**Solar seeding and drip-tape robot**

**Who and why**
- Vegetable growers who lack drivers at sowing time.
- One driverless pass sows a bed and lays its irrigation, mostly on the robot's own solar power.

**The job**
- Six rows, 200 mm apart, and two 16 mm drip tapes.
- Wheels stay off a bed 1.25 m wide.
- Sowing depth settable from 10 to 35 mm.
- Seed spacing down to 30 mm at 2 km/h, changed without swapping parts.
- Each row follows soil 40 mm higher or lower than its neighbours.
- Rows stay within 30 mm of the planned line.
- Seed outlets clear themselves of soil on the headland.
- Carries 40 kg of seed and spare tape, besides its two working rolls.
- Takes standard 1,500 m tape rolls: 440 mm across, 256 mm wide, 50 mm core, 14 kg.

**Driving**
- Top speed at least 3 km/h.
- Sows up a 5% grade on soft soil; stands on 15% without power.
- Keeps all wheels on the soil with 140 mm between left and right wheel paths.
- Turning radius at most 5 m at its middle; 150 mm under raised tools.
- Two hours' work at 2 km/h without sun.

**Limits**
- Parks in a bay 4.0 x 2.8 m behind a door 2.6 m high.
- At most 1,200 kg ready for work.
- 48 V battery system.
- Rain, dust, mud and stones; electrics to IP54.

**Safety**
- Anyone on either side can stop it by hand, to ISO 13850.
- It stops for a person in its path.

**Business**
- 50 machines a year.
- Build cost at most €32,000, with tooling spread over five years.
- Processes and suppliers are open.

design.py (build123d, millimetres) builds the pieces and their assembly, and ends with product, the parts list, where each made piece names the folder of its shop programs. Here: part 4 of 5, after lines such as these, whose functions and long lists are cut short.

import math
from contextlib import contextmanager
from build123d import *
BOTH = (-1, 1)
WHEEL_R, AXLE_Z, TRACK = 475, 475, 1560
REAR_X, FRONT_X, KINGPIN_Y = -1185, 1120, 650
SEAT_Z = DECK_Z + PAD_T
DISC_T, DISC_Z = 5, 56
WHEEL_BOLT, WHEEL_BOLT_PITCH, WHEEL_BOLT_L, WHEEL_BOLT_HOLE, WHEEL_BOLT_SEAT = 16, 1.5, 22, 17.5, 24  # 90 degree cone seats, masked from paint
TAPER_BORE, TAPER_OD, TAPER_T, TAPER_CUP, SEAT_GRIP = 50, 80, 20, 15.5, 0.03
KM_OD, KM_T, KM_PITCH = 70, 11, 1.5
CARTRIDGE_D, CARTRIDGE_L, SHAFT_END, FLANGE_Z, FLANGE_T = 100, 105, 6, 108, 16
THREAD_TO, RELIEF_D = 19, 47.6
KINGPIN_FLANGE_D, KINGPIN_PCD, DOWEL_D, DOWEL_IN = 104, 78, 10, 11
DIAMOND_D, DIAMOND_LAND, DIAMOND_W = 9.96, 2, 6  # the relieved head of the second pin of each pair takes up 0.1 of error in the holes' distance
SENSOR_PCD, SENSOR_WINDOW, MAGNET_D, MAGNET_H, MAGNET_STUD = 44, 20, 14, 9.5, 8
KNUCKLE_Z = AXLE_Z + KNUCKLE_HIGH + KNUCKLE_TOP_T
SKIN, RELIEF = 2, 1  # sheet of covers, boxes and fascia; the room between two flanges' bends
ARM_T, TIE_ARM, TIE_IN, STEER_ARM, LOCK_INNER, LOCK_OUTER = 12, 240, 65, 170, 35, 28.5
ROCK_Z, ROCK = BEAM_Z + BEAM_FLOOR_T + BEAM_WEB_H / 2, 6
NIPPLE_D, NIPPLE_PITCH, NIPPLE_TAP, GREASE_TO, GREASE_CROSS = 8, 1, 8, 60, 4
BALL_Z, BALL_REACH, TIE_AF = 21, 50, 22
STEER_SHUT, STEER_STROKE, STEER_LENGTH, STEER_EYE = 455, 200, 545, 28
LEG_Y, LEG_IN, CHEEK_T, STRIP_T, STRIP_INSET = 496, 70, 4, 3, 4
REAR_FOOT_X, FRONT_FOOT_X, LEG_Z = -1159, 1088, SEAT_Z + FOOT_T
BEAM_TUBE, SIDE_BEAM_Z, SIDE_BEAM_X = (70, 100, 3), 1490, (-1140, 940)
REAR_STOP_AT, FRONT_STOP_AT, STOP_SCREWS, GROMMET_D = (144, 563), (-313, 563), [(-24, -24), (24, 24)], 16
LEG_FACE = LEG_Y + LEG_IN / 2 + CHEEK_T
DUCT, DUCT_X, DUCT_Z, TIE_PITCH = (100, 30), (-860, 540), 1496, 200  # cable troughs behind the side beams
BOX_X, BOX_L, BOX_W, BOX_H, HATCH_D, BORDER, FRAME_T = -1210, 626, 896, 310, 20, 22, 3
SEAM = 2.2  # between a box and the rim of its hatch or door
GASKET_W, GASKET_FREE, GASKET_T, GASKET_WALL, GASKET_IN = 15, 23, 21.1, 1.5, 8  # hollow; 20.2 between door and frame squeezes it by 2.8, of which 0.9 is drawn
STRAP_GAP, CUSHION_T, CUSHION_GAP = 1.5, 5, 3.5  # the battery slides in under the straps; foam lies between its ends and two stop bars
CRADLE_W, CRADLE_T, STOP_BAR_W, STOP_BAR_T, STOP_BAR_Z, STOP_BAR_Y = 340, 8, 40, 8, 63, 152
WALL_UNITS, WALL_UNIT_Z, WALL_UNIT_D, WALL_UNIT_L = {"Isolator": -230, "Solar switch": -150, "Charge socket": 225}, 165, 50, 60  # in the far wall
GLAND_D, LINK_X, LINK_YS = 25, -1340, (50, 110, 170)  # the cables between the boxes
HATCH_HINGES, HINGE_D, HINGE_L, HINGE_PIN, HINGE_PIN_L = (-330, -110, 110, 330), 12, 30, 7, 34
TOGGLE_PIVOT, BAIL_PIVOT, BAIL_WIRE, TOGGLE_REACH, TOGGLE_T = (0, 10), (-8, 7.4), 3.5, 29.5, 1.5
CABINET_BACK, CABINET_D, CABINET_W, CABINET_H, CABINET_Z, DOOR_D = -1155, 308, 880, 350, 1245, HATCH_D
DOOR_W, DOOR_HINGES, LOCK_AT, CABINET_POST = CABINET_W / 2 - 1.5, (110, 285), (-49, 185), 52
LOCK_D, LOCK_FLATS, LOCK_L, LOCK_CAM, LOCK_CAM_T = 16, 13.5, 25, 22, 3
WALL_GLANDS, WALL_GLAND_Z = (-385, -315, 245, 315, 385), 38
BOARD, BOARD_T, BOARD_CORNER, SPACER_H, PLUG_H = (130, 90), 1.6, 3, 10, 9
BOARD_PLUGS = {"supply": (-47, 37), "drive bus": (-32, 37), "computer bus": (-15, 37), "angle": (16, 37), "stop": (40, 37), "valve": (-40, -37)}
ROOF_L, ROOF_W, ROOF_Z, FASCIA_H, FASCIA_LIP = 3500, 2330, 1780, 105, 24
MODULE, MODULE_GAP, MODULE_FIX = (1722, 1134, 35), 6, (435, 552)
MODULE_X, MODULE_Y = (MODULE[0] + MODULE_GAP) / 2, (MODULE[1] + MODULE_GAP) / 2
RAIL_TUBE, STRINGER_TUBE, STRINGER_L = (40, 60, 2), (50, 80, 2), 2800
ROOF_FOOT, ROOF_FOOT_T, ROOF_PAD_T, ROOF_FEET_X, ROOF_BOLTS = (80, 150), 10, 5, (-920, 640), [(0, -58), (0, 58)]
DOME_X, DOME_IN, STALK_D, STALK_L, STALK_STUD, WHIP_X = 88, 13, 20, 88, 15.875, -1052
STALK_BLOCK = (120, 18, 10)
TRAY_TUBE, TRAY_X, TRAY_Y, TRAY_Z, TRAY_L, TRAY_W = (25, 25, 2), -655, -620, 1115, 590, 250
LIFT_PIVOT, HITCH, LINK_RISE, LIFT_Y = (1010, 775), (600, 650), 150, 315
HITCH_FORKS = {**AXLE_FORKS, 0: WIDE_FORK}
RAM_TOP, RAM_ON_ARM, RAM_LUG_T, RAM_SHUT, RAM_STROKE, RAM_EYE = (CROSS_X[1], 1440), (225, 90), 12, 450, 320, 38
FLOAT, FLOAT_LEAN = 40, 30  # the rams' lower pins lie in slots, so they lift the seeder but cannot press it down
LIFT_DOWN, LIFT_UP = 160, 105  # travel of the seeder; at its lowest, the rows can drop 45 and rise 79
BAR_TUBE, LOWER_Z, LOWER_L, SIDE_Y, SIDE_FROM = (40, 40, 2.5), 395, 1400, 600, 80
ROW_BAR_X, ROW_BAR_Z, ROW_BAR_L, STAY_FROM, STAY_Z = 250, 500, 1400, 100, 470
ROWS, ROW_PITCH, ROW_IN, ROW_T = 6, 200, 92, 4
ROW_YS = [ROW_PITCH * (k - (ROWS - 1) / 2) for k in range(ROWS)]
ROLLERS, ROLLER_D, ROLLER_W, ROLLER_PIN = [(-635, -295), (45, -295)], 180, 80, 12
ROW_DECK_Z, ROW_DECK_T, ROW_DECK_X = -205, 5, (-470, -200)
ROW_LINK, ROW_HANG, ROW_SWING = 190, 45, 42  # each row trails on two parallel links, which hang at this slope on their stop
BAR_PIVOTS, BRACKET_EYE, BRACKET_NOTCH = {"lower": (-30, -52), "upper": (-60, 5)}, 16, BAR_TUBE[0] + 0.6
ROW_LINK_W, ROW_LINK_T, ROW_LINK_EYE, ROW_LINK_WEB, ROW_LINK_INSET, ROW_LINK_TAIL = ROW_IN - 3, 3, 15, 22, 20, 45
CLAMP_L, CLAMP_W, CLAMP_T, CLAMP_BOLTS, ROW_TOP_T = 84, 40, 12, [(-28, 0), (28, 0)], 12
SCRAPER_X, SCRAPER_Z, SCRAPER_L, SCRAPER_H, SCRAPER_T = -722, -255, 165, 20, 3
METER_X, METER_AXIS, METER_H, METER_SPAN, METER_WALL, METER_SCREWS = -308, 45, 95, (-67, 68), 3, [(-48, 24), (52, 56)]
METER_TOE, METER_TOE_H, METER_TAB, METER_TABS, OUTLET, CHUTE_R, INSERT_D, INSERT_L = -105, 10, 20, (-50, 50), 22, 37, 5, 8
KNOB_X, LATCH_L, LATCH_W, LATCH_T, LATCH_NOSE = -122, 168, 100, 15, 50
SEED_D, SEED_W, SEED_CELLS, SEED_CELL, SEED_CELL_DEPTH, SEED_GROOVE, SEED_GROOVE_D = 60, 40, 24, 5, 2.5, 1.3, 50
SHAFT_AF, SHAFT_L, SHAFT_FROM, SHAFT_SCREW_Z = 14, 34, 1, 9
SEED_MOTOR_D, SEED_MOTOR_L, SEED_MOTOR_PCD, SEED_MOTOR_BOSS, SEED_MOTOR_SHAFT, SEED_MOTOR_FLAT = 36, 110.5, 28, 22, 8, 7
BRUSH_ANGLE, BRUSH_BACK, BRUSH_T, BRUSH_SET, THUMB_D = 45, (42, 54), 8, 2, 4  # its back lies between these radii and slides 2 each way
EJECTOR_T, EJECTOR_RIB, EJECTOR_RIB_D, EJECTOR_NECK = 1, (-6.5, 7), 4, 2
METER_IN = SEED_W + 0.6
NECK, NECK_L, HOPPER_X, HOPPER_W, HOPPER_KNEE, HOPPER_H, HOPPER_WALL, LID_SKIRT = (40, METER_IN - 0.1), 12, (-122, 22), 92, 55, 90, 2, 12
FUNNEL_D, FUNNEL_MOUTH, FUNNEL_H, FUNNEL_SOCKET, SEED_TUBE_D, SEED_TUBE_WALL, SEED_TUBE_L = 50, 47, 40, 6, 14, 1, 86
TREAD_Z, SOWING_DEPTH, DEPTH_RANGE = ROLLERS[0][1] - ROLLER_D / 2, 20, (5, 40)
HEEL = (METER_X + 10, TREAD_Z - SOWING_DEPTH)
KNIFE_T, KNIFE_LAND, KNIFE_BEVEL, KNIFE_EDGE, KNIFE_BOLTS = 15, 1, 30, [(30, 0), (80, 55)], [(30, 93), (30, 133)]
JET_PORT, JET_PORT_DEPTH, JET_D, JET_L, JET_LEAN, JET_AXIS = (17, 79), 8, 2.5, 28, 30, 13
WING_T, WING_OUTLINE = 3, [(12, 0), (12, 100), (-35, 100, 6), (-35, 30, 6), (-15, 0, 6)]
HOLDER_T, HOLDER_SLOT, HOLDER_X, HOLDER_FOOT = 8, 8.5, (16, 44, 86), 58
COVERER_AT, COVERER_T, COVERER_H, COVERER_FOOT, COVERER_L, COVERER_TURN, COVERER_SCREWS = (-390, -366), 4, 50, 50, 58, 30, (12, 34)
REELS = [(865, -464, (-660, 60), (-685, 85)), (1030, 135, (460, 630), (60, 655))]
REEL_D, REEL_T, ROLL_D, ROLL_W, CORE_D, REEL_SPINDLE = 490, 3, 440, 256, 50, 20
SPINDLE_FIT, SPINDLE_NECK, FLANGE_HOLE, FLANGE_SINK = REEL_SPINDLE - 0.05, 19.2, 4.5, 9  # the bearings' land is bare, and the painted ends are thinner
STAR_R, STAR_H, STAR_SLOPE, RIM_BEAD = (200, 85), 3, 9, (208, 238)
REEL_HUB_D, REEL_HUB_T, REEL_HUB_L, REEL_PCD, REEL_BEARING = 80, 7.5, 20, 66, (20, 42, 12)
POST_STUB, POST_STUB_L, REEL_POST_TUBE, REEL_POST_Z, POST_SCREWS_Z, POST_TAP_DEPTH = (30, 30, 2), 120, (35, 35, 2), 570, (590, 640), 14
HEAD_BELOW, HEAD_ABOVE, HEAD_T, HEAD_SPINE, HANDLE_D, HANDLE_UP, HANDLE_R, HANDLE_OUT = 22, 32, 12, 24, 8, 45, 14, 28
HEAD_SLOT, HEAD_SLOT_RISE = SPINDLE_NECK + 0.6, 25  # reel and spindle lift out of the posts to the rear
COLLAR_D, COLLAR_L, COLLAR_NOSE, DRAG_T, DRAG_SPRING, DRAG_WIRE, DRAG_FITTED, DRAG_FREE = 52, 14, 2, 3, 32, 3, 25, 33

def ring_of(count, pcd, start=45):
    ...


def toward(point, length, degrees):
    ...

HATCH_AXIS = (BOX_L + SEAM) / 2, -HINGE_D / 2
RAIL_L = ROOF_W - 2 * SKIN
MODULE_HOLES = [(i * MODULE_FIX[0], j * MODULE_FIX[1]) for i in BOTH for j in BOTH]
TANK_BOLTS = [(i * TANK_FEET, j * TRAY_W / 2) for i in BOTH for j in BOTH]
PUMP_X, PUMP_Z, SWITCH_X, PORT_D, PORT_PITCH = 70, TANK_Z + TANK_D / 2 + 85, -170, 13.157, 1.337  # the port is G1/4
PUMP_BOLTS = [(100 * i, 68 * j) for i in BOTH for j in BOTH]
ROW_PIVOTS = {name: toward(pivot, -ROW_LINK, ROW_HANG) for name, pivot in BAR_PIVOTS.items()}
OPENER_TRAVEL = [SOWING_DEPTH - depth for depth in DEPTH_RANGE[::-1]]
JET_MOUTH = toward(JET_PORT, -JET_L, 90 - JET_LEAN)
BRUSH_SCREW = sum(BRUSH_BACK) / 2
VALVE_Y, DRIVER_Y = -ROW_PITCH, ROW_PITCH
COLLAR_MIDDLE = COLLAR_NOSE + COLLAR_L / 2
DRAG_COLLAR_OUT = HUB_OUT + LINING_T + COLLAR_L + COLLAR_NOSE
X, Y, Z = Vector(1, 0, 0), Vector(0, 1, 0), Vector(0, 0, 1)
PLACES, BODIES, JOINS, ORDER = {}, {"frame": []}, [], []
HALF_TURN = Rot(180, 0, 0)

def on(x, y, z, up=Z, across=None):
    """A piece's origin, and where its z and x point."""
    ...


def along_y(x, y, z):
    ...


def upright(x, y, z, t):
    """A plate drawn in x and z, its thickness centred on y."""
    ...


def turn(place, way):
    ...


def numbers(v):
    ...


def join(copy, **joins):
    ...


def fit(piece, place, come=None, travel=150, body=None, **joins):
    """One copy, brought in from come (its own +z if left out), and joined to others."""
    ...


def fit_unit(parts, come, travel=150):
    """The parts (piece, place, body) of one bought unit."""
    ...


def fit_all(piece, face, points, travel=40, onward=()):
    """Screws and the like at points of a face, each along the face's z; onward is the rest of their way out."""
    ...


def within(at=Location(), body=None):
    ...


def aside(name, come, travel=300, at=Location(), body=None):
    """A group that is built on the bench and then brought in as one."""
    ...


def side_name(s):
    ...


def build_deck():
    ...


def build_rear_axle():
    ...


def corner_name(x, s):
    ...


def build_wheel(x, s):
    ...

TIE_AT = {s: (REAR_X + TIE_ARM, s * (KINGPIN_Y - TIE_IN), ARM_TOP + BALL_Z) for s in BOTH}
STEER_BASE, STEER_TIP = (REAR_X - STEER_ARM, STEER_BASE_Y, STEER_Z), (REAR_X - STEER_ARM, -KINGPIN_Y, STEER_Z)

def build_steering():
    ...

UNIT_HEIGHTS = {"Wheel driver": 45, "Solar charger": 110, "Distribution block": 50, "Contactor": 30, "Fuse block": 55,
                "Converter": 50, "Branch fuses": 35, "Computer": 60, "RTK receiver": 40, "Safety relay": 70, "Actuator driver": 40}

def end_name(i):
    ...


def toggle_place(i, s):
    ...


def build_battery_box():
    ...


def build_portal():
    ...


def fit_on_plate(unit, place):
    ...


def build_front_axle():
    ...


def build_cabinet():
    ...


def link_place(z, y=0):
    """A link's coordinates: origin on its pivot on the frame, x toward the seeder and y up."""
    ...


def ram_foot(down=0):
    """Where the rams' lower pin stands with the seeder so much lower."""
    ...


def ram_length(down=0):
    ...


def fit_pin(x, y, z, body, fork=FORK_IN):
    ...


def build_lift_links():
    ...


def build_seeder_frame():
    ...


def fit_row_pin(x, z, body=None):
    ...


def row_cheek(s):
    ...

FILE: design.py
def build_row_frame(n):
    deck = Pos(METER_X, 0, ROW_DECK_Z - ROW_DECK_T)
    sides = [fit("Row side", row_cheek(-1))]
    with aside(f"row deck {n}", Y):
        floor = fit("Row deck", deck)
        mouth = fit("Seed funnel", deck * Pos(0, 0, -FUNNEL_H), -Z, weld=floor)
        fit("Seed tube", deck * Pos(0, 0, FUNNEL_SOCKET - FUNNEL_H - SEED_TUBE_L), -Z, weld=mouth)
        fit("Knife holder", upright(HEEL[0], (KNIFE_T + HOLDER_T) / 2, HEEL[1], HOLDER_T), -Z, weld=floor)
        fit("Weld nut", deck * Pos(KNOB_X, 0, 0) * HALF_TURN, weld=floor)
    join(floor, weld=sides)
    sides.append(fit("Row side", row_cheek(1), Y, weld=floor))
    fit("Scraper", Pos(SCRAPER_X, 0, SCRAPER_Z), -X, 200, weld=sides)
    for s in BOTH:
        x, z = COVERER_AT
        fit("Coverer", on(x, s * ROW_IN / 2, z, s * Z, -X), -Z)
        fit_all("Screw M5x8", on(x, s * (ROW_IN / 2 + ROW_T), z, s * Y, -X), [(along, 0) for along in COVERER_SCREWS], 20)


def build_opener(n):
    place = upright(HEEL[0], 0, HEEL[1], KNIFE_T)
    with aside(f"opener {n}", -Z, 200, place, f"opener {n}"):
        knife = fit("Knife", Pos())
        for z, come in ((-WING_T, -Z), (KNIFE_T, Z)):
            fit("Knife wing", Pos(0, 0, z), come, weld=knife)
        fit("Air elbow", Pos(*JET_PORT, KNIFE_T), travel=20)
    with within(place, f"opener {n}"):
        fit_all("Flange bolt", Pos(0, 0, -HOLDER_T) * HALF_TURN, [(x, -z) for x, z in KNIFE_BOLTS], 80)


def build_meter(n):
    """With its motor and hopper it lifts off the row, once the latch is off."""
    axis, roller = Pos(0, METER_AXIS, 0), f"seed roller {n}"
    with aside(f"meter {n}", Z, at=upright(0, 0, 0, METER_IN)):
        meter = fit("Meter", Pos())
        for x, y in METER_SCREWS:
            fit("Insert", Pos(x, y, METER_IN), travel=20, press=meter)
        with aside(f"seed drive {n}", -Z, 80, axis):
            fit_unit([("Seed motor", Pos(0, 0, -METER_WALL)), ("Seed motor shaft", Pos(0, 0, -METER_WALL), roller)], Z)
            fit("Seed shaft", Pos(0, 0, SHAFT_FROM), travel=40, body=roller)
            fit("Set screw M4x4", on(0, SHAFT_AF / 2, SHAFT_FROM + SHAFT_SCREW_Z, Y), travel=15, body=roller)
        fit_all("Screw M3x8", axis, ring_of(4, SEED_MOTOR_PCD), 60)
        with aside(f"seed roller {n}", Z, 60):
            fit("Seed roller", axis * Pos(0, 0, (METER_IN - SEED_W) / 2), body=roller)
            fit("Ejector", Pos(0, 0, (METER_IN - EJECTOR_T) / 2), -Y, 30)
        brush = axis * Rot(0, 0, BRUSH_ANGLE)
        fit_unit([("Brush back", brush), ("Bristles", brush)], Z, 60)
        fit("Thumb screw", brush * Pos(BRUSH_SCREW, 0, -METER_WALL) * HALF_TURN, travel=20)
        fit("Meter lid", Pos(0, 0, METER_IN))
        fit_all("Thumb screw", Pos(0, 0, METER_IN + METER_WALL), METER_SCREWS)
    fit("Meter latch", Pos(KNOB_X, 0, METER_TOE_H))
    fit("Star knob", Pos(KNOB_X, 0, METER_TOE_H + LATCH_T))
    hopper = fit("Hopper", Pos(0, 0, METER_H), glue=meter)
    fit("Hopper lid", Pos(0, 0, METER_H + HOPPER_H), snap=hopper)


def build_row(n):
    with aside(f"row {n}", -Z, 500, body=f"row {n}"):
        build_row_frame(n)
        build_opener(n)
        for k, (x, z) in enumerate(ROLLERS):
            fit_unit([(piece, on(x, -ROLLER_W / 2, z, Y), f"roller {2 * n + k - 1}") for piece in ("Roller rim", "Roller centre")], -Z, 250)
            fit_row_pin(x, z)
        for name, (x, z) in BAR_PIVOTS.items():
            far = ROW_PIVOTS[name]
            with aside(f"{name} link {n}", Z, 150, on(x, 0, z, Y, Vector(far[0] - x, 0, far[1] - z)), f"{name} link {n}"):
                link = fit(f"{name.capitalize()} row link", Pos())
                for side in (Pos(), HALF_TURN):
                    for copy in fit_all("Row bush", side * Pos(0, 0, ROW_LINK_W / 2), [(0, 0), (ROW_LINK, 0)], 20):
                        join(copy, press=link)
            fit_row_pin(*far)
        with aside(f"bracket {n}", Z, 150, body="seeder"):
            top = fit("Row top", Pos(0, 0, -ROW_TOP_T))
            for s in BOTH:
                fit("Row bracket", row_cheek(s), s * Y, weld=top)
        for pivot in BAR_PIVOTS.values():
            fit_row_pin(*pivot, "seeder")
        with within(Pos(METER_X, 0, ROW_DECK_Z)):
            build_meter(n)
    fit("Row clamp", Pos(0, 0, BAR_TUBE[1]))
    fit_all("Screw M10x65", Pos(0, 0, BAR_TUBE[1] + CLAMP_T), CLAMP_BOLTS, 80)


def build_reel(name, post, spindle):
    axis_z, start, posts, ends = REELS[name == "far"]
    reel, hubs = f"{name} reel", []
    for y in posts:
        with aside(f"post at {y}", Z):
            tube = fit(post, Pos(ROW_BAR_X, y, REEL_POST_Z))
            fit("Post head", upright(ROW_BAR_X, y, axis_z, HEAD_T), Z, weld=tube)
        fit_all("Screw M8x12", on(ROW_BAR_X - REEL_POST_TUBE[0] / 2, y, 0, -X, Z), [(z, 0) for z in POST_SCREWS_Z], 30)
    faces = {s: on(ROW_BAR_X, start + ROLL_W / 2 + s * (ROLL_W / 2 + STAR_H + REEL_T), axis_z, s * Y) for s in BOTH}
    back, up = toward((0, 0), -1, -HEAD_SLOT_RISE)
    with aside(reel, Vector(back, 0, up), 600):
        with within(body=reel):
            roll = fit("Tape roll", on(ROW_BAR_X, start, axis_z, Y))
            for s in BOTH:
                with aside(f"{reel} end {s + 2}", s * Y, at=faces[s]):
                    hubs.append(fit("Reel hub", Pos(), press=roll))  # its spigot is pushed into the card core by hand, and pulled out for a new roll
                    fit("Reel flange", Pos(0, 0, -STAR_H - REEL_T), -Z)
                    fit_all("Countersunk screw", Pos(0, 0, -REEL_T) * HALF_TURN, [(x, -y) for x, y in ring_of(3, REEL_PCD)])
                    seat = Pos(0, 0, REEL_HUB_L - 1 - REEL_BEARING[2])
                    join(fit_unit([("Reel bearing outer", seat), ("Reel bearing inner", seat, "seeder")], Z)[0], press=hubs[-1])
        axle = fit(spindle, on(ROW_BAR_X, ends[0], axis_z, Y), -Y, 900)
        fit("Spring seat", faces[-1] * Pos(0, 0, REEL_HUB_L), travel=300)
        fit("Drag spring", faces[-1] * Pos(0, 0, REEL_HUB_L + DRAG_T), travel=300)
        collar = faces[-1] * Pos(0, 0, REEL_HUB_L + DRAG_T + DRAG_FITTED - COLLAR_NOSE) * Rot(0, 0, 180)
        fit("Collar", collar, travel=300)
        fit("Set screw M6x16", Pos((collar * Pos(0, 0, COLLAR_MIDDLE)).position + Z * (REEL_SPINDLE / 2 + 16)), travel=30)
        collar = on(ROW_BAR_X, start + ROLL_W + DRAG_COLLAR_OUT, axis_z, -Y)
        with aside(f"{reel} drag", Y):
            drag = fit("Drag collar", collar)
            fit("Drag lining", faces[1] * Pos(0, 0, REEL_HUB_L), -Y, glue=drag)
        fit("Detent pin", collar * on(-COLLAR_D / 2, 0, COLLAR_MIDDLE, -X), travel=80, snap=[drag, axle])
    for y in posts:
        fit("Post handle", on(ROW_BAR_X, y, axis_z + SPINDLE_NECK / 2, Z, -X), travel=40)


def build_seeder():
    with aside("seeder", -Z, 700, body="seeder"):
        with aside("seeder frame", Z):
            build_seeder_frame()
        for n, y in enumerate(ROW_YS, 1):
            with within(Pos(ROW_BAR_X, y, ROW_BAR_Z)):
                build_row(n)
        for unit, y in (("Air valve", VALVE_Y), ("Seed driver", DRIVER_Y)):
            fit_on_plate(unit, Pos(ROW_BAR_X, y, ROW_BAR_Z + BAR_TUBE[1]))
        build_reel("near", "Short post", "Near reel spindle")
        build_reel("far", "Tall post", "Far reel spindle")
    for y, rise in ((-LIFT_Y, 0), (LIFT_Y, 0), (0, LINK_RISE)):
        fit_pin(HITCH[0], y, HITCH[1] + rise, "seeder", HITCH_FORKS[y])
    foot = ram_foot()
    for s in BOTH:
        top = on(RAM_TOP[0], s * LIFT_Y, RAM_TOP[1], Vector(foot[0] - RAM_TOP[0], 0, foot[1] - RAM_TOP[1]).normalized(), Vector(RAM_TOP[1] - foot[1], 0, foot[0] - RAM_TOP[0]))
        fit_unit([("Lift actuator", top, "ram barrels"), ("Lift motor", top, "ram barrels"), ("Lift rod", top * Pos(0, 0, ram_length()), "ram rods")], -X, 100)
        fit_pin(RAM_TOP[0], s * LIFT_Y, RAM_TOP[1], "frame")
        fit_pin(foot[0], s * LIFT_Y, foot[1], "float pins")


STOPS_AT = [(REAR_FOOT_X + REAR_STOP_AT[0], LEG_Z + REAR_STOP_AT[1]), (FRONT_FOOT_X + FRONT_STOP_AT[0], LEG_Z + FRONT_STOP_AT[1])]


def build_fittings():
    tank = Pos(TRAY_X, TRAY_Y, TRAY_Z)
    with aside("compressor", -Y, 500, tank):
        fit("Air receiver", Pos())
        fit("Pressure switch", Pos(SWITCH_X, 0, PUMP_Z - 50))
        fit_unit([(piece, Pos(PUMP_X, 0, PUMP_Z)) for piece in ("Pump heads", "Pump motor")], Z)
        fit_all("Screw M6x16", Pos(PUMP_X, 0, PUMP_Z - 58), PUMP_BOLTS, 200)
    fit_all("Screw M8x12", tank * Pos(0, 0, -TRAY_TUBE[2]) * HALF_TURN, TANK_BOLTS, 60)
    for s in BOTH:
        for x, z in STOPS_AT:
            fit("Leg grommet", on(x, s * (LEG_Y - LEG_IN / 2), z, -s * Y), travel=30)
            box = on(x, s * LEG_FACE, z, s * Y, X if s < 0 else Z)
            fit_unit([("Stop box", box), ("Stop head", box)], s * Y)
            fit_all("Screw M4x10", on(x, s * (LEG_FACE + 6), z, s * Y), [(dx, -s * dz) for dx, dz in STOP_SCREWS], 70)


RAIL_Z = ROOF_Z - MODULE[2]
RAIL_XS = [0, *[i * MODULE_X + j * MODULE_FIX[0] for i in BOTH for j in BOTH]]
ROOF_SEAT = SIDE_BEAM_Z + BEAM_TUBE[1] + ROOF_PAD_T
DOME_Y = ROOF_W / 2 - DOME_IN


def build_roof():
    middle = ROOF_Z - FASCIA_H / 2
    with aside("roof", Z):
        rails = []
        stringers = [fit("Roof stringer", on(-STRINGER_L / 2, -LEG_Y, ROOF_SEAT + ROOF_FOOT_T + STRINGER_TUBE[1] / 2, X))]
        for x in RAIL_XS:
            rails.append(fit("Roof rail", along_y(x, -RAIL_L / 2, RAIL_Z - RAIL_TUBE[1] / 2), Z, weld=stringers))
        stringers.append(fit("Roof stringer", on(-STRINGER_L / 2, LEG_Y, ROOF_SEAT + ROOF_FOOT_T + STRINGER_TUBE[1] / 2, X), -Z, weld=rails))
        for s, stringer in zip(BOTH, stringers):
            for x in ROOF_FEET_X:
                fit("Roof foot", Pos(x, s * LEG_Y, ROOF_SEAT), -Z, weld=stringer)
        for i, piece in zip(BOTH, ("Side fascia", "Antenna fascia")):
            mine = [rail for rail, x in zip(rails, RAIL_XS) if i * x >= 0]
            sides = [fit(piece, on(i, s * ROOF_W / 2, middle, -s * Y, i * X), s * Y, weld=mine) for s in BOTH]
            halves = [fit("End fascia", on(i * ROOF_L / 2, 0, middle, -i * X, s * Y), i * X, weld=side) for s, side in zip(BOTH, sides)]
            join(halves[0], weld=halves[1])
        for s, side in zip(BOTH, sides):
            fit("Stalk block", Pos(DOME_X, s * DOME_Y, ROOF_Z - SKIN - STALK_BLOCK[2]), -s * Y, weld=side)
        for i in BOTH:
            for s in BOTH:
                module = Pos(i * MODULE_X, s * MODULE_Y, RAIL_Z)
                fit_unit([("Module frame", module), *[("Module cells", module * Pos(j * (MODULE[0] / 4 - 6), 0, MODULE[2] - 2)) for j in BOTH]], Z)
                fit_all("Washer screw M8x16", module * Pos(0, 0, -RAIL_TUBE[2]) * HALF_TURN, MODULE_HOLES, 80)
    for s in BOTH:
        for x in ROOF_FEET_X:
            for (_, y), way in zip(ROOF_BOLTS, ([-130 * Z, 3000 * X], [-60 * Z, 900 * s * Y])):
                fit("Washer screw M10x20", Pos(x, s * (LEG_Y + y), ROOF_SEAT - ROOF_PAD_T) * HALF_TURN, way)
        fit("Antenna stalk", Pos(DOME_X, s * DOME_Y, ROOF_Z))
        fit("Dome", Pos(DOME_X, s * DOME_Y, ROOF_Z + STALK_L) * Rot(0, 0, 45 * s))
    fit("Whip", Pos(WHIP_X, -DOME_Y, ROOF_Z), magnet="Side fascia-1")


def build_robot():
    build_deck()
    build_battery_box()
    build_rear_axle()
    build_steering()
    build_portal()
    build_front_axle()
    build_lift_links()
    build_seeder()
    build_fittings()
    build_cabinet()
    build_roof()
    for x in (REAR_X, FRONT_X):
        for s in BOTH:
            build_wheel(x, s)


# ---------------------------------------------------------------- pieces

STEEL, STRONG_STEEL, STAINLESS, SHEET_ALUMINIUM = "mild steel S235", "structural steel S355", "stainless steel 304", "aluminium 5052-H32"
WEAR_STEEL = "wear steel 450 HB"
DARK, BLACK, GREEN, RED = "#343a46 paint", "#1c1d21 paint", "#62d21f paint", "#b5281e paint"
TAPER = "taper roller bearing 32010, 50 x 80 x 20"
WHEEL_DRIVE = "planetary gearbox 140:1, splined shaft, with brushless motor 48 V 750 W 3000 rpm, encoder and 4 N m spring brake"
BALL_JOINT, LEFT_BALL_JOINT = "angle ball joint M12 with stud", "angle ball joint M12 with stud, left-hand shank"
STEERING_RAM = f"electric linear actuator 24 V 12 A, 4000 N, 30 mm/s, stroke {STEER_STROKE}, self-locking, with end switches"
LIFT_RAM = f"electric linear actuator 24 V 6 A, 4000 N, 12 mm/s, stroke {RAM_STROKE}, self-locking, with potentiometer and adjustable end switches"
SEED_DRIVE = "gear motor 24 V 1 A, 36 mm planetary, 60 rpm, 3 N m, with encoder"
BRUSH = "seeder cut-off brush, 40 wide, nylon bristles in an aluminium back tapped M4"
PRESS_WHEEL = "seeder press wheel 180 x 80 with plain nylon hub, bore 12"
AIR_PUMP = "twin piston air pump with motor 48 V 500 W"
STOP_STATION = "twist-release mushroom stop button in a 68 mm box, 2 NC, rear entry"
TOGGLE = "stainless toggle latch 90 x 30, wire bail, for a padlock, 1000 N"
PADLOCK = "brass padlock 30, shackle 4"
CAM_LOCK = "cam lock 16 x 25, cam 22, with seal and keyhole shutter"
FOAM = "self-adhesive soft foam strip"
SEAL = f"self-adhesive hollow EPDM sponge seal {GASKET_W} x {GASKET_FREE}, 0.08 N a mm when squeezed by 3"
DIAMOND_PIN = f"hardened diamond locating pin, press-in shank {DOWEL_D} m6 x {DOWEL_IN}, head {DIAMOND_D}"
SOLAR_MODULE = "framed half-cut solar module 410 W, 31 V, 1722 x 1134 x 35"


def made(folder, material, finish, **more):
    return {"folder": folder, "material": material, "finish": finish, **more}


def bought(name, finish=None, grams=None, **more):
    return {"bought": name, **({"finish": finish} if finish else {}), **({"grams": grams} if grams else {}), **more}


def thread(male, d, pitch, z0, z1, at=(0, 0)):
    return {"male": male, "d": d, "pitch": pitch, "from": [*at, z0], "to": [*at, z1]}


BALL_SHANK = {"male": True, "d": 12, "pitch": 1.75, "from": [20, 0, 0], "to": [BALL_REACH + 22, 0, 0]}
WALL_THREAD = thread(True, WALL_UNIT_D, 1.5, -WALL_UNIT_L, 0)

# Screws in tapped holes are set with medium thread-locker, but for hand screws and the cone-seated wheel bolts; those through the boxes' walls are bedded in sealant
PIECES = {
    "Deck beam": made("deck_beam", STEEL, DARK),
    "Deck cap": made("deck_cap", STEEL, DARK),
    "Rear stub": made("rear_stub", STEEL, DARK),
    "Front stub": made("front_stub", STEEL, DARK),
    "Tapped pad": made("tapped_pad", STEEL, DARK),
    "Deck pad": made("deck_pad", STEEL, DARK),
    "Rock saddle": made("rock_saddle", STEEL, DARK),
    "Rock cheek": made("rock_cheek", STEEL, DARK),
    "Cable trough": made("cable_trough", STEEL, DARK),
    "Rock stop": made("rock_stop", STEEL, DARK),
    "Leg pad": made("leg_pad", STEEL, DARK),
    "Axle web": made("axle_web", STEEL, DARK),
    "Rock sleeve": made("rock_sleeve", STEEL, DARK),
    "Axle top": made("axle_top", STEEL, DARK),
    "Kingpin socket": made("kingpin_socket", STEEL, DARK),
    "Fork block": made("fork_block", STEEL, DARK),
    "Fork jaw": made("fork_jaw", STRONG_STEEL, DARK),
    "Knuckle plate": made("knuckle_plate", STEEL, DARK),
    "Knuckle side": made("knuckle_side", STEEL, DARK),
    "Knuckle top": made("knuckle_top", STEEL, DARK),
    "Motor cover": made("motor_cover", STEEL, DARK),
    "Motor cover end": made("motor_cover_end", STEEL, DARK),
    "Tie rod": made("tie_rod", STEEL, DARK),
    "Side beam": made("side_beam", STEEL, DARK),
    "Beam cap": made("beam_cap", STEEL, DARK),
    "Rear inner cheek": made("rear_inner_cheek", STEEL, DARK),
    "Rear outer cheek": made("rear_outer_cheek", STEEL, DARK),
    "Rear back strip": made("rear_back_strip", STEEL, DARK),
    "Rear fore strip": made("rear_fore_strip", STEEL, DARK),
    "Front cheek": made("front_cheek", STEEL, DARK),
    "Front back strip": made("front_back_strip", STEEL, DARK),
    "Front fore strip": made("front_fore_strip", STEEL, DARK),
    "Leg foot": made("leg_foot", STEEL, DARK),
    "Rear leg ring": made("rear_leg_ring", STEEL, DARK),
    "Front leg ring": made("front_leg_ring", STEEL, DARK),
    "Roof pad": made("roof_pad", STEEL, DARK),
    "Cross beam": made("cross_beam", STEEL, DARK),
    "Bearer": made("bearer", STEEL, DARK),
    "Ram hanger": made("ram_hanger", STEEL, DARK),
    "Tray end": made("tray_end", STEEL, DARK),
    "Tray rail": made("tray_rail", STEEL, DARK),
    "Tray hanger": made("tray_hanger", STEEL, DARK),
    "Tray brace": made("tray_brace", STEEL, DARK),
    "Front axle": made("front_axle", STEEL, DARK),
    "Axle cap": made("axle_cap", STEEL, DARK),
    "Axle post": made("axle_post", STEEL, DARK),
    "Post foot": made("post_foot", STEEL, DARK),
    "Arm lug": made("arm_lug", STEEL, DARK),
    "Saddle": made("saddle", STEEL, DARK),
    "Saddle cap": made("saddle_cap", STEEL, DARK),
    "Top link lug": made("top_link_lug", STEEL, DARK),
    "Radar plate": made("valve_plate", STEEL, DARK),
    "Torque tube": made("torque_tube", STEEL, DARK),
    "Lift arm": made("lift_arm", STEEL, DARK),
    "Top link": made("top_link", STEEL, DARK),
    "Link sleeve": made("link_sleeve", STEEL, DARK),
    "Ram lug": made("ram_lug", STEEL, DARK),
    "Lower toolbar": made("lower_toolbar", STEEL, DARK),
    "Toolbar post": made("toolbar_post", STEEL, DARK),
    "Upper toolbar": made("upper_toolbar", STRONG_STEEL, DARK),
    "Side bar": made("side_bar", STRONG_STEEL, DARK),
    "Corner plate": made("corner_plate", STEEL, DARK),
    "Row bar post": made("row_bar_post", STRONG_STEEL, DARK),
    "Mast": made("mast", STEEL, DARK),
    "Hitch lug": made("hitch_lug", STEEL, DARK),
    "Battery strap": made("battery_strap", STEEL, GREEN),
    "Axle floor": made("axle_floor", STRONG_STEEL, DARK),
    "Driven arm": made("driven_arm", STRONG_STEEL, DARK),
    "Idle arm": made("idle_arm", STRONG_STEEL, DARK),
    "Row side": made("row_side", STRONG_STEEL, GREEN),
    "Side shield": made("side_shield", STEEL, BLACK),
    "Side stay": made("side_stay", STEEL, BLACK),
    "Tape guide": made("tape_guide", STEEL, BLACK),
    "Row bar": made("row_bar", STRONG_STEEL, BLACK),
    "Valve plate": made("valve_plate", STEEL, BLACK),
    "Post stub": made("post_stub", STEEL, BLACK),
    "Row clamp": made("row_clamp", STEEL, BLACK),
    "Box floor": made("box_floor", STEEL, GREEN),
    "Battery runner": made("battery_runner", STEEL, GREEN),
    "Battery cradle": made("battery_cradle", STEEL, GREEN),
    "Stop bar": made("stop_bar", STEEL, GREEN),
    "Box shell": made("box_shell", STEEL, GREEN),
    "Box frame": made("box_frame", STEEL, GREEN),
    "Rear hatch": made("rear_hatch", STEEL, GREEN),
    "Front hatch": made("front_hatch", STEEL, GREEN),
    "Cord lug": made("cord_lug", STEEL, GREEN),
    "Stalk block": made("stalk_block", STEEL, GREEN, threads=[thread(False, 8, 1.25, 0, STALK_BLOCK[2])]),
    "Cabinet shell": made("cabinet_shell", STEEL, GREEN),
    "Cabinet floor": made("cabinet_floor", STEEL, GREEN),
    "Cabinet top": made("cabinet_top", STEEL, GREEN),
    "Cabinet frame": made("cabinet_frame", STEEL, GREEN),
    "Plain door": made("plain_door", STEEL, GREEN),
    "Lock door": made("lock_door", STEEL, GREEN),
    "Door tab": made("door_tab", STEEL, GREEN),
    "Roof stringer": made("roof_stringer", STEEL, GREEN),
    "Roof rail": made("roof_rail", STEEL, GREEN),
    "Roof foot": made("roof_foot", STEEL, GREEN),
    "Side fascia": made("side_fascia", STEEL, GREEN),
    "Antenna fascia": made("antenna_fascia", STEEL, GREEN),
    "End fascia": made("end_fascia", STEEL, GREEN),
    "Row top": made("row_top", STEEL, GREEN),
    "Row bracket": made("row_bracket", STRONG_STEEL, GREEN),
    "Lower row link": made("lower_row_link", STEEL, GREEN),
    "Upper row link": made("upper_row_link", STEEL, GREEN),
    "Row deck": made("row_deck", STEEL, GREEN),
    "Seed funnel": made("seed_funnel", STEEL, GREEN),
    "Seed tube": made("seed_tube", STEEL, GREEN),
    "Scraper": made("scraper", STEEL, GREEN),
    "Coverer": made("coverer", STEEL, GREEN),
    "Knife holder": made("knife_holder", STRONG_STEEL, GREEN),
    "Knife": made("knife", WEAR_STEEL, "blackened steel"),
    "Knife wing": made("knife_wing", WEAR_STEEL, "blackened steel"),
    "Short post": made("short_post", STEEL, RED),
    "Tall post": made("tall_post", STEEL, RED),
    "Post head": made("post_head", STEEL, RED, threads=[{"male": False, "d": HANDLE_D, "pitch": 1.25, "from": [0, HEAD_SLOT / 2 + 1, HEAD_T / 2], "to": [0, HEAD_ABOVE, HEAD_T / 2]}]),
    "Post handle": made("post_handle", STEEL, RED, threads=[thread(True, HANDLE_D, 1.25, 0, 25)]),
    "Near reel spindle": made("near_reel_spindle", STAINLESS, RED),
    "Far reel spindle": made("far_reel_spindle", STAINLESS, RED),
    "Collar": made("collar", STEEL, RED),
    "Drag collar": made("drag_collar", STEEL, RED),
    "Wheel disc": made("wheel_disc", STRONG_STEEL, "white paint"),
    "Hub housing": made("hub_housing", "steel C45", "blackened steel"),
    "Kingpin housing": made("kingpin_housing", "steel C45", "blackened steel"),
    "Spindle": made("spindle", "steel C45", "blackened steel", threads=[thread(True, TAPER_BORE, KM_PITCH, SHAFT_END, THREAD_TO)]),
    "Kingpin": made("kingpin", "steel C45", "blackened steel", threads=[thread(True, TAPER_BORE, KM_PITCH, SHAFT_END, THREAD_TO)]),
    "Rock pin": made("rock_pin", "steel C45", "zinc steel"),
    "Link pin": made("link_pin", "steel C45", "zinc steel"),
    "Long link pin": made("long_link_pin", "steel C45", "zinc steel"),
    "Steering pin": made("steering_pin", "steel C45", "zinc steel"),
    "Roller axle": made("roller_axle", "steel C45", "zinc steel"),
    "Hub cap": made("hub_cap", STEEL, "zinc steel"),
    "Spring seat": made("spring_seat", STEEL, "zinc steel"),
    "Seed shaft": made("seed_shaft", STAINLESS, STAINLESS),
    "Ejector": made("ejector", STAINLESS, STAINLESS),
    "Antenna stalk": made("antenna_stalk", STAINLESS, STAINLESS, threads=[thread(True, 8, 1.25, -12, -2.5), thread(True, STALK_STUD, 2.309, STALK_L + 4, STALK_L + 16)]),
    "Drag spring": made("drag_spring", STAINLESS, STAINLESS),
    "Kingpin cap": made("kingpin_cap", SHEET_ALUMINIUM, "aluminium"),
    "Sensor cap": made("sensor_cap", SHEET_ALUMINIUM, "aluminium"),
    "Power plate": made("power_plate", SHEET_ALUMINIUM, "aluminium"),
    "Navigation panel": made("navigation_panel", SHEET_ALUMINIUM, "aluminium"),
    "Control panel": made("control_panel", SHEET_ALUMINIUM, "aluminium"),
    "Reel flange": made("reel_flange", SHEET_ALUMINIUM, "#f5b00e paint"),
    "Reel hub": made("reel_hub", "aluminium 6061-T6", "#3a3590 paint"),
    "Drag lining": made("drag_lining", "cork", "cork"),
    "Seed roller": made("seed_roller", "acetal (POM)", "white plastic"),
    "Meter": made("meter", "ASA", "#62d21f plastic"),
    "Meter lid": made("meter_lid", "ABS", "#62d21f plastic"),
    "Meter latch": made("meter_latch", "ASA", "#ff5a1e plastic"),
    "Hopper": made("hopper", "PC", "#8fa598 plastic"),
    "Hopper lid": made("hopper_lid", "TPE", "#aab4c4 plastic"),
    "Controller board": made("controller_board", "FR4", "green"),
    "Tyre": bought("lugged tubeless tyre 120/90-28, 450 kg", "#2b2b2d rubber", 15000, material="rubber NR"),
    "Rim": bought("drop-centre rim W4 x 28 with valve, for a welded disc", "white paint", 8300, material="mild steel S235"),
    "Taper cup": bought(TAPER, "ground steel", 120, material="bearing steel 100Cr6"),
    "Taper cone": bought(TAPER, "ground steel", 250, material="bearing steel 100Cr6"),
    "Shaft seal": bought("radial shaft seal 60 x 80 x 8 with dust lip", "black rubber", 30, material="rubber NBR"),
    "Bearing nut": bought("self-locking bearing nut KM10, M50 x 1.5", "blackened steel", 140, material="steel C45", threads=[thread(False, TAPER_BORE, KM_PITCH, 0, KM_T)]),
    "Gearbox": bought(WHEEL_DRIVE, "aluminium", 7200),
    "Gearbox shaft": bought(WHEEL_DRIVE, "ground steel", 600),
    "Wheel motor": bought(WHEEL_DRIVE, "black paint", 3900),
    "Magnet": bought("diametrically magnetised sensor magnet 10 x 2.5 in a brass holder with an M8 stud", "brass", 16, material="brass", threads=[thread(True, MAGNET_STUD, 1.25, -10, 0)]),
    "Angle sensor": bought("absolute magnetic angle sensor 5 V, IP67, for a magnet up to 8 away", "black plastic", 40),
    "Rock bush": bought("flanged wrapped bush CuSn8 30 x 34 x 40 with grease pockets", "bronze", 75, material="phosphor bronze"),
    "Grease nipple": bought("straight grease nipple M8 x 1", "zinc steel", 4.4, material="zinc steel", threads=[thread(True, NIPPLE_D, NIPPLE_PITCH, -5.5, 0)]),
    "Ball housing": bought(BALL_JOINT, "zinc steel", 110, threads=[BALL_SHANK]),
    "Ball stud": bought(BALL_JOINT, "zinc steel", 50, threads=[thread(True, 12, 1.75, -ARM_T - 2, 0)]),
    "Jam nut": bought("ISO4035 M12"),
    "Left-hand ball housing": bought(LEFT_BALL_JOINT, "zinc steel", 110, threads=[BALL_SHANK]),
    "Left-hand ball stud": bought(LEFT_BALL_JOINT, "zinc steel", 50, threads=[thread(True, 12, 1.75, -ARM_T - 2, 0)]),
    "Left-hand jam nut": bought("thin nut M12, left-hand thread", "zinc steel", 9, material="zinc steel", threads=[thread(False, 12, 1.75, 0, 6)]),
    "Steering actuator": bought(STEERING_RAM, "#3a3d42 paint", 1300),
    "Steering motor": bought(STEERING_RAM, "black paint", 1500),
    "Steering rod": bought(STEERING_RAM, "chrome", 900),
    "Lift actuator": bought(LIFT_RAM, "aluminium", 1400),
    "Lift motor": bought(LIFT_RAM, "black paint", 1500),
    "Lift rod": bought(LIFT_RAM, "blackened steel", 1000),
    "Gland": bought("cable gland M25 x 1.5 with an insert for one or two cables", "black plastic", 18, material="PA6", threads=[thread(True, GLAND_D, 1.5, -10, 0)]),
    "Gland nut": bought("lock nut M25 x 1.5", "black plastic", 4, material="PA6", threads=[thread(False, GLAND_D, 1.5, 0, 6)]),
    "Vent": bought("membrane breather vent M25 x 1.5, IP67", "black plastic", 12, material="PA6", threads=[thread(True, GLAND_D, 1.5, -10, 0)]),
    "Wheel driver": bought("brushless servo driver 48 V, 25 A, 60 A peak, CAN, with brake output and two-channel safe torque off", "#30343a paint", 750),
    "Solar charger": bought("buck-boost tracking solar charger, 20 to 100 V in, 58 V 35 A out", "#2060b0 paint", 1500),
    "Distribution block": bought("two-pole distribution block 48 V 150 A, with six fused ways, one of them ahead of the contactor", "grey plastic", 600),
    "Contactor": bought("DC contactor 48 V 200 A with precharge and mirror contact, coil 24 V", "black plastic", 700),
    "Fuse block": bought("two-pole battery fuse block 48 V, with fuses of 150, 40 and 32 A", "#c0281e plastic", 500),
    "Isolator": bought("two-pole battery isolator switch 48 V 200 A, lockable, panel mount M50, IP67", "#c0281e plastic", 250, threads=[WALL_THREAD]),
    "Solar switch": bought("four-pole solar DC disconnect switch 150 V 32 A, lockable, panel mount M50, IP66", "#c0281e plastic", 250, threads=[WALL_THREAD]),
    "Charge socket": bought("touch-safe charging socket 58 V 30 A with cap, panel mount M50, IP67", "black plastic", 250, threads=[WALL_THREAD]),
    "Wall nut": bought("lock nut M50 x 1.5", "black plastic", 14, material="PA6", threads=[thread(False, WALL_UNIT_D, 1.5, 0, 8)]),
    "Converter": bought("DC-DC converter 48 V to 24 V, 40 A", "aluminium", 900),
    "Branch fuses": bought("four-way blade fuse block 32 V with negative bus and cover, with four fuses of 3 A", "black plastic", 130),
    "Computer": bought("navigation computer 24 V 25 W with inertial unit and modem", "#30343a paint", 900),
    "RTK receiver": bought("two-antenna RTK receiver with radio, 24 V 5 W", "aluminium", 450),
    "Safety relay": bought("two-channel safety relay 24 V with radio stop", "#f0c010 plastic", 400),
    "Actuator driver": bought("four-channel DC motor driver 24 V, 15 A a channel, CAN, with safe enable", "#30343a paint", 550),
    "Seed driver": bought("six-channel DC motor driver 24 V, 2 A a channel, with encoder inputs, CAN, IP67", "#30343a paint", 300),
    "Radar": bought("safety radar 24 V 5 W, 5 m, with two safe outputs, IP67", "black plastic", 350),
    "Battery": bought("LiFePO4 battery 51.2 V 100 Ah with protection board and thermistors", "#22304a paint", 42000),
    "Toggle base": bought(TOGGLE, "stainless steel", 17, material="stainless steel 304"),
    "Toggle lever": bought(TOGGLE, "stainless steel", 22, material="stainless steel 304"),
    "Toggle bail": bought(TOGGLE, "stainless steel", 9, material="stainless steel 304"),
    "Catch plate": bought("stainless catch plate for toggle latch 90", "stainless steel", 8, material="stainless steel 304"),
    "Padlock": bought(PADLOCK, "brass", 65, material="brass"),
    "Shackle": bought(PADLOCK, "chrome", 6, material="steel C45"),
    "Blind rivet": bought("closed-end blind rivet 4 x 8, dome, stainless, grip 2.5 to 4.5", "stainless steel", 1.3, material="stainless steel 304", set=True),
    "Stay cord": bought("braided polyester cord 4 mm, knotted", "black fabric", 6, material="polyester cord"),
    "Lock barrel": bought(CAM_LOCK, "chrome", 18, material="zinc die-cast", threads=[thread(True, LOCK_D, 1, -LOCK_L, 0)]),
    "Lock plug": bought(CAM_LOCK, "zinc steel", 16, material="zinc die-cast"),
    "Lock cam": bought(CAM_LOCK, "zinc steel", 7, material="zinc steel"),
    "Lock nut": bought(CAM_LOCK, "zinc steel", 2, material="zinc steel", threads=[thread(False, LOCK_D, 1, 0, 2.5)]),
    "Hatch gasket": bought(f"{SEAL}, 2.3 m, its corners glued", "black rubber", 130, material="rubber EPDM"),
    "Door gasket": bought(f"{SEAL}, 1.5 m, its corners glued", "black rubber", 85, material="rubber EPDM"),
    "Cushion": bought(f"{FOAM} {STOP_BAR_W} x {CUSHION_T}", "black rubber", 6, material="foam"),
    "Weld nut": bought("hexagon weld nut DIN 929 M8", "#62d21f paint", 5, material="mild steel S235", threads=[thread(False, 8, 1.25, 0, 6.5)]),
    "Clinch nut": bought("self-clinching nut M10 for a 14 hole", "zinc steel", 9, material="zinc steel", threads=[thread(False, 10, 1.5, -2.2, 7.5)]),
    "Air elbow": bought("push-in elbow M5, 6 mm tube, swivelling, 10 bar", "black plastic", 7, material="brass", threads=[thread(True, 5, 0.8, -4, 0)]),
    "Circlip 7": bought("circlip DIN 471 7 x 0.8", "blackened steel", 0.3, material="spring steel", flexible=True),
    "Board spacer": bought("hexagon standoff M3 x 10, male and female", "brass", 2, material="brass C360", threads=[thread(True, 3, 0.5, -4.5, 0), thread(False, 3, 0.5, SPACER_H - 6, SPACER_H)]),
    "Link bush": bought("wrapped bush 16 x 18 x 40", "bronze", 16, material="phosphor bronze"),
    "Row bush": bought("flanged composite bush 12 x 14 x 7, flange 20", "tin-plated steel", 3.35, material="mild steel strip with sintered bronze and PTFE lining"),
    "Roller rim": bought(PRESS_WHEEL, "#8a4a3c paint", 700),
    "Roller centre": bought(PRESS_WHEEL, "black plastic", 450),
    "Star knob": bought("six-lobed clamping knob 40 with an M8 x 40 stud", "black plastic", 32, threads=[thread(True, 8, 1.25, -40, 0)]),
    "Seed motor": bought(SEED_DRIVE, "black paint", 409, threads=[thread(False, 3, 0.5, -7, 0, p) for p in ring_of(4, SEED_MOTOR_PCD)]),
    "Seed motor shaft": bought(SEED_DRIVE, "ground steel", 11, material="steel C45"),
    "Brush back": bought(BRUSH, "aluminium", 10, material="aluminium 6063-T6", threads=[thread(False, THUMB_D, 0.7, 0, 10, (BRUSH_SCREW, 0))]),
    "Bristles": bought(BRUSH, "black plastic", 2, material="PA6", flexible=True),
    "Thumb screw": bought("knurled thumb screw M4 x 10, with collar, head 16 x 9.5", "stainless steel", 8.5, material="stainless steel 303", threads=[thread(True, THUMB_D, 0.7, -10, 0)]),
    "Insert": bought("INSERT M4x8"),
    "Air valve": bought("solenoid valve 24 V 5 W on a six-way push-in manifold", "aluminium", 320),
    "Tape roll": bought("roll of 16 mm drip tape, 1500 m, on a card core", "#17171a plastic", 14000, material="HDPE"),
    "Detent pin": bought("detent pin 6 x 55 with ring, stainless", "stainless steel", 17, material="stainless steel 304"),
    "Reel bearing outer": bought("BEARING 6004"),
    "Reel bearing inner": bought("BEARING 6004"),
    "Air receiver": bought("air receiver 20 l, 10 bar, with pump saddles and drain cock", "#c9d6e8 paint", 7500, threads=[
        *[thread(False, 8, 1.25, 0, 12, p) for p in TANK_BOLTS], *[thread(False, 6, 1, PUMP_Z - 76, PUMP_Z - 64, (PUMP_X + x, y)) for x, y in PUMP_BOLTS],
        thread(False, PORT_D, PORT_PITCH, PUMP_Z - 64, PUMP_Z - 50, (SWITCH_X, 0))]),
    "Pump heads": bought(AIR_PUMP, "aluminium", 3600),
    "Pump motor": bought(AIR_PUMP, "black paint", 4000),
    "Pressure switch": bought("pressure switch G1/4, 6 to 8 bar, with relief valve, water separator, regulator and gauge", "black plastic", 700, threads=[thread(True, PORT_D, PORT_PITCH, -10, 0)]),
    "Hinge pin": bought("weld-on drop hinge 12 x 60, half with the pin", "stainless steel", 38, material="stainless steel 304"),
    "Hinge socket": bought("weld-on drop hinge 12 x 60, half with the bore", "stainless steel", 19, material="stainless steel 304"),
    "Leg grommet": bought("open grommet 16 x 12 for 4 mm plate", "black rubber", 1, material="rubber EPDM"),
    "Cover grommet": bought("open grommet 30 x 24 for 2 mm sheet", "black rubber", 4, material="rubber EPDM"),
    "Blind grommet": bought("blind grommet 20 for 2 mm sheet", "black rubber", 2, material="rubber EPDM"),
    "Stop box": bought(STOP_STATION, "#f09a1a plastic", 125),
    "Stop head": bought(STOP_STATION, "#c0281e plastic", 15),
    "Module frame": bought(SOLAR_MODULE, "#e8ecf0 paint", 6000, threads=[thread(False, 8, 1.25, 0, 14, p) for p in MODULE_HOLES]),
    "Module cells": bought(SOLAR_MODULE, "#a3b4d2 paint", 7500),
    "Dome": bought("GNSS survey antenna, 5/8-11 socket, TNC", "white plastic", 400, threads=[thread(False, STALK_STUD, 2.309, 0, 18)]),

    "Whip": bought("radio whip aerial on a magnet foot", "black plastic", 450, material="ferrite magnet in a steel pot"),
    "Countersunk screw": bought("ISO10642 M4x10"),
    "Wheel bolt": bought("wheel bolt M16 x 1.5 x 22, 90 degree cone seat, class 10.9", "blackened steel", 75, material="alloy steel 42CrMo4",
                         threads=[thread(True, WHEEL_BOLT, WHEEL_BOLT_PITCH, -WHEEL_BOLT_L, -DISC_T)]),
    "Screw M3x6": bought("ISO4762 M3x6"),
    "Screw M3x8": bought("ISO4762 M3x8"),
    "Screw M4x8": bought("ISO4762 M4x8"),
    "Screw M4x10": bought("ISO4762 M4x10"),
    "Screw M4x30": bought("ISO4762 M4x30"),
    "Screw M5x8": bought("ISO4762 M5x8"),
    "Screw M5x16": bought("ISO4762 M5x16"),
    "Screw M6x10": bought("ISO4762 M6x10"),
    "Screw M6x16": bought("ISO4762 M6x16"),
    "Screw M8x12": bought("ISO4762 M8x12"),
    "Screw M10x16": bought("ISO4762 M10x16"),
    "Screw M10x20": bought("ISO4762 M10x20"),
    "Screw M10x25": bought("ISO4762 M10x25"),
    "Screw M10x35": bought("ISO4762 M10x35"),
    "Screw M10x40": bought("ISO4762 M10x40"),
    "Screw M10x65": bought("ISO4762 M10x65"),
    "Screw M12x25": bought("ISO4762 M12x25"),
    "Screw M12x40": bought("ISO4762 M12x40"),
    "Washer screw M8x16": bought("socket screw M8 x 16 with a captive washer 24 x 2", "zinc steel", 19, material="steel, class 8.8", threads=[thread(True, 8, 1.25, -14, 0)]),
    "Washer screw M10x20": bought("socket screw M10 x 20 with a captive washer 30 x 2.5", "zinc steel", 36, material="steel, class 8.8", threads=[thread(True, 10, 1.5, -17.5, 0)]),
    "Flange bolt": bought("hex flange bolt M8 x 20, class 8.8, zinc plated, DIN 6921", "zinc steel", 17.1, material="steel, class 8.8", threads=[thread(True, 8, 1.25, -20, -2.5)]),
    "Dowel 10x20": bought("ISO2338 10x20"),
    "Dowel 10x35": bought("ISO2338 10x35"),
    "Diamond pin 10x20": bought(f"{DIAMOND_PIN}, 20 long", "ground steel", 9.5, material="bearing steel 100Cr6"),
    "Diamond pin 10x35": bought(f"{DIAMOND_PIN}, 35 long", "ground steel", 14, material="bearing steel 100Cr6"),
    "Set screw M4x4": bought("ISO4026 M4x4"),
    "Set screw M6x16": bought("ISO4026 M6x16"),
    "Circlip 30": bought("circlip DIN 471 30 x 1.5", "blackened steel", 3, material="spring steel", flexible=True),
    "Circlip 16": bought("circlip DIN 471 16 x 1", "blackened steel", 1, material="spring steel", flexible=True),
    "Circlip 12": bought("circlip DIN 471 12 x 1", "blackened steel", 1, material="spring steel", flexible=True),
}


# ---------------------------------------------------------------- joints

def hinge(name, carrier, body, at, axis, **more):
    return {"name": name, "type": "hinge", "on": carrier, "moves": body, "at": list(at), "axis": list(axis), **more}


def slide(name, carrier, body, at, axis, travel, **more):
    return {"name": name, "type": "slide", "on": carrier, "moves": body, "at": list(at), "axis": numbers(axis), "range": [round(t, 1) for t in travel], **more}


def side_point(point, y=0, rise=0):
    return point[0], y, point[1] + rise


def row_point(point, n):
    return [round(ROW_BAR_X + point[0], 3), ROW_YS[n - 1], round(ROW_BAR_Z + point[1], 3)]


def copies_in(body, piece):
    return [copy for copy in BODIES[body] if copy.rsplit("-", 1)[0] == piece]


def row_swing(risen):
    """How far a row's links have turned when the soil has raised it so much."""
    return ROW_HANG - math.degrees(math.asin(math.sin(math.radians(ROW_HANG)) - risen / ROW_LINK))


CORNERS = [(REAR_X, -1), (REAR_X, 1), (FRONT_X, -1), (FRONT_X, 1)]
STEER_TRAVEL = [STEER_ARM * math.sin(math.radians(a)) for a in (-LOCK_OUTER, LOCK_INNER)]
RAM_TRAVEL = [ram_length(down) - ram_length() for down in (-LIFT_UP, LIFT_DOWN)]
RAM_WAY = (Vector(side_point(ram_foot())) - Vector(side_point(RAM_TOP))).normalized()
FLOAT_WAY = turn(link_place(0), Vector(toward((0, 0), 1, FLOAT_LEAN - 90)))
ROW_NUMBERS = range(1, ROWS + 1)
TO_SOIL = ROW_BAR_Z + TREAD_Z


HATCH_OPEN, DOOR_OPEN, LOCK_OPEN, BAIL_THROW, BAIL_LIFT = 90, 216, 90, 6, 25


def cover_joints():
    found = []
    for i in BOTH:
        after = {}
        for s in BOTH:
            name, place = f"{end_name(i)} {side_name(s)} bail", Pos(BOX_X, 0, SEAT_Z) * toggle_place(i, s)
            found.append({"name": name, "type": "turn-slide", "on": "frame", "moves": name, "at": numbers((place * Pos(BAIL_PIVOT[0], 0, BAIL_PIVOT[1])).position),
                          "axis": numbers(turn(place, X)), "about": numbers(turn(place, -Y)), "range": {"slide": [0, BAIL_THROW], "turn": [0, BAIL_LIFT]},
                          "after": {f"{name}.slide": BAIL_THROW}, "holds_by": "hand"})
            after |= {f"{name}.slide": BAIL_THROW, f"{name}.turn": BAIL_LIFT}
        found.append(hinge(f"{end_name(i)} hatch", "frame", f"{end_name(i)} hatch", (BOX_X + i * HATCH_AXIS[0], 0, SEAT_Z + HATCH_AXIS[1]), i * Y, range=[0, HATCH_OPEN], after=after, holds_by="hand"))
    x = CABINET_BACK - CABINET_D - SEAM / 2
    for s, after in ((-1, {"lock": LOCK_OPEN}), (1, {"lock": LOCK_OPEN, "right door": 90})):
        found.append(hinge(f"{side_name(s)} door", "frame", f"{side_name(s)} door", (x, s * (CABINET_W + HINGE_D) / 2, CABINET_Z + DOOR_HINGES[0]), -s * Z,
                           range=[0, DOOR_OPEN], after=after, holds_by="hand"))
    found.append(hinge("padlock", "frame", "padlock", numbers(PLACES["Shackle"][0].position), Z, slack=True))
    return [*found, hinge("lock", "right door", "lock", (x, LOCK_AT[0], CABINET_Z + LOCK_AT[1]), -X, range=[0, LOCK_OPEN], holds_by=["Lock barrel-1", "Lock plug-1"])]


def row_joints(n):
    row, lower = f"row {n}", f"lower link {n}"
    return [hinge(row, "seeder", lower, row_point(BAR_PIVOTS["lower"], n), Y, range=[0, ROW_SWING], holds_by="load"),
            hinge(f"{row} foot", lower, row, row_point(ROW_PIVOTS["lower"], n), Y),
            hinge(f"{row} stay", "seeder", f"upper link {n}", row_point(BAR_PIVOTS["upper"], n), Y),
            slide(f"opener {n}", row, f"opener {n}", row_point(HEEL, n), Z, OPENER_TRAVEL, holds_by=[copies_in(f"opener {n}", "Flange bolt")[0], f"Knife holder-{n}"]),
            hinge(f"seed roller {n}", row, f"seed roller {n}", row_point((METER_X, ROW_DECK_Z + METER_AXIS), n), Y),
            *[hinge(f"roller {2 * n + k - 1}", row, f"roller {2 * n + k - 1}", row_point(axle, n), Y) for k, axle in enumerate(ROLLERS)]]


def row_stops(n):
    return [{"joint": f"row {n}", "at": 0, "between": [f"Lower row link-{n}", f"Row top-{n}"]},
            {"joint": f"row {n}", "at": ROW_SWING, "between": [f"Row side-{2 * n}", f"Row bracket-{2 * n}"]},
            *[{"joint": f"opener {n}", "at": end, "between": [bolt, f"Knife holder-{n}"]} for end, bolt in zip(OPENER_TRAVEL, copies_in(f"opener {n}", "Flange bolt"))]]


def lowered(down):
    """The lift's and the rows' joints with the seeder so much lower, over level soil."""
    return {"lift": round(ram_length(down) - ram_length(), 1), "float": 0, **{f"row {n}": round(row_swing(max(down + 2 - TO_SOIL, 0)), 1) for n in ROW_NUMBERS}}


def air_jet():
    """From the first opener's hose socket to the heel of its knife."""
    ends = PLACES["Air elbow"][0] * Pos(18, 0, JET_AXIS), PLACES["Knife"][0] * Pos(*toward(JET_MOUTH, 2, 90 - JET_LEAN), KNIFE_T / 2)
    return {"of": "air", "bar": 6, "in": numbers(ends[0].position), "out": numbers(ends[1].position), "bore": 2}


def joints():
    return [
        hinge("rock", "frame", "rear axle", (REAR_X, 0, ROCK_Z), X, range=[-ROCK, ROCK], holds_by="load"),
        *[hinge(f"{side_name(s)} kingpin", "rear axle", f"{side_name(s)} knuckle", (REAR_X, s * KINGPIN_Y, KNUCKLE_Z), Z) for s in BOTH],
        hinge("tie rod", "right knuckle", "tie rod", TIE_AT[-1], Z),  # both its ends are ball joints, which swing in one plane
        hinge("steering trunnion", "rear axle", "steering barrel", STEER_BASE, Z),
        slide("steer", "steering barrel", "steering rod", STEER_TIP, -Y, STEER_TRAVEL),
        *[hinge(f"{corner_name(x, s)} wheel", f"{side_name(s)} knuckle" if x == REAR_X else "frame", f"{corner_name(x, s)} wheel", (x, s * TRACK / 2, AXLE_Z), Y) for x, s in CORNERS],
        hinge("lift arms", "frame", "lift arms", side_point(LIFT_PIVOT), Y),
        hinge("hitch", "lift arms", "seeder", side_point(HITCH), Y),
        hinge("top link", "frame", "top link", side_point(LIFT_PIVOT, rise=LINK_RISE), Y),
        hinge("ram trunnion", "frame", "ram barrels", side_point(RAM_TOP), Y),
        slide("lift", "ram barrels", "ram rods", side_point(ram_foot(), -LIFT_Y), RAM_WAY, RAM_TRAVEL, after={"float": 0}),
        slide("float", "lift arms", "float pins", side_point(ram_foot(), -LIFT_Y), FLOAT_WAY, (0, FLOAT), after={"lift": 0}, holds_by="load"),
        *[joint for n in ROW_NUMBERS for joint in row_joints(n)],
        *[hinge(f"{name} reel", "seeder", f"{name} reel", (ROW_BAR_X, reel[1] + ROLL_W / 2, reel[0]), Y, holds_by=[f"Drag lining-{k + 1}", f"Reel hub-{2 * k + 2}"])
          for k, (name, reel) in enumerate(zip(("near", "far"), REELS))],
        *cover_joints(),
    ]


# ---------------------------------------------------------------- cables and hoses

def lead(d, *way, finish="black rubber", bend=None):
    """A cable along the corners of way, each rounded; a name among them is the body that carries those after it."""
    body, stops = "frame", []
    for item in way:
        if isinstance(item, str):
            body = item
        else:
            stops.append((body, Vector(item)))
    runs = [b[1] - a[1] for a, b in zip(stops, stops[1:])]
    through = [(*stops[0], runs[0])]
    for k, ((body, p), before, after) in enumerate(zip(stops[1:], runs, runs[1:])):
        room = min(before.length * (0.9 if k == 0 else 0.48), after.length * (0.9 if k == len(runs) - 2 else 0.48))
        cut = min(room, (bend or 4.5 * d) * max(math.tan(math.radians(before.get_angle(after)) / 2), 0.5))
        through += [(body, p - before.normalized() * cut, before), (body, p + after.normalized() * cut, after)]
    through.append((*stops[-1], runs[-1]))
    return {"d": d, "finish": finish, "through": [[body, [round(c, 1) for c in p], numbers(way.normalized())] for body, p, way in through]}


def terminal(unit, copy, x, y):
    """A point on top of a unit, and the way that its cable leaves."""
    place = PLACES[unit][copy - 1]
    return (place * Pos(x, y, UNIT_HEIGHTS.get(unit, BOARD_T + PLUG_H))).position, turn(place, Z)


def socket(name):
    return terminal("Controller board", 1, *BOARD_PLUGS[name])


def rise(end, level):
    """From a terminal straight out to a level: z in the battery box, x in the cabinet."""
    p, way = end
    return [p, Vector(p.X, p.Y, level) if abs(way.Z) > 0.5 else Vector(level, p.Y, p.Z)]


def jumper(d, a, b, level, finish="black rubber"):
    return lead(d, *rise(a, level), *rise(b, level)[::-1], finish=finish)


def through_wall(end, y):
    """From a terminal in the cabinet out through the gland at y in its back."""
    z = CABINET_Z + WALL_GLAND_Z
    return [*rise(end, -1290), (-1290, y, z), (-1070, y, z)]


def at_wall(unit, x, z, level):
    """From a terminal of a switch or socket in the battery box's wall, inward and up to a level."""
    p = Vector(BOX_X + WALL_UNITS[unit] + x, BOX_W / 2 - WALL_UNIT_L, SEAT_Z + WALL_UNIT_Z + z)
    y = p.Y - (45 if z > 0 else 70)
    return [p, (p.X, y, p.Z), (p.X, y, level)]


def lane(y, d):
    """Through a cable trough, from rear to front."""
    return [(x, y, DUCT_Z + SKIN + d / 2 + 0.5) for x in (DUCT_X[0] - 40, DUCT_X[1] + 35)]
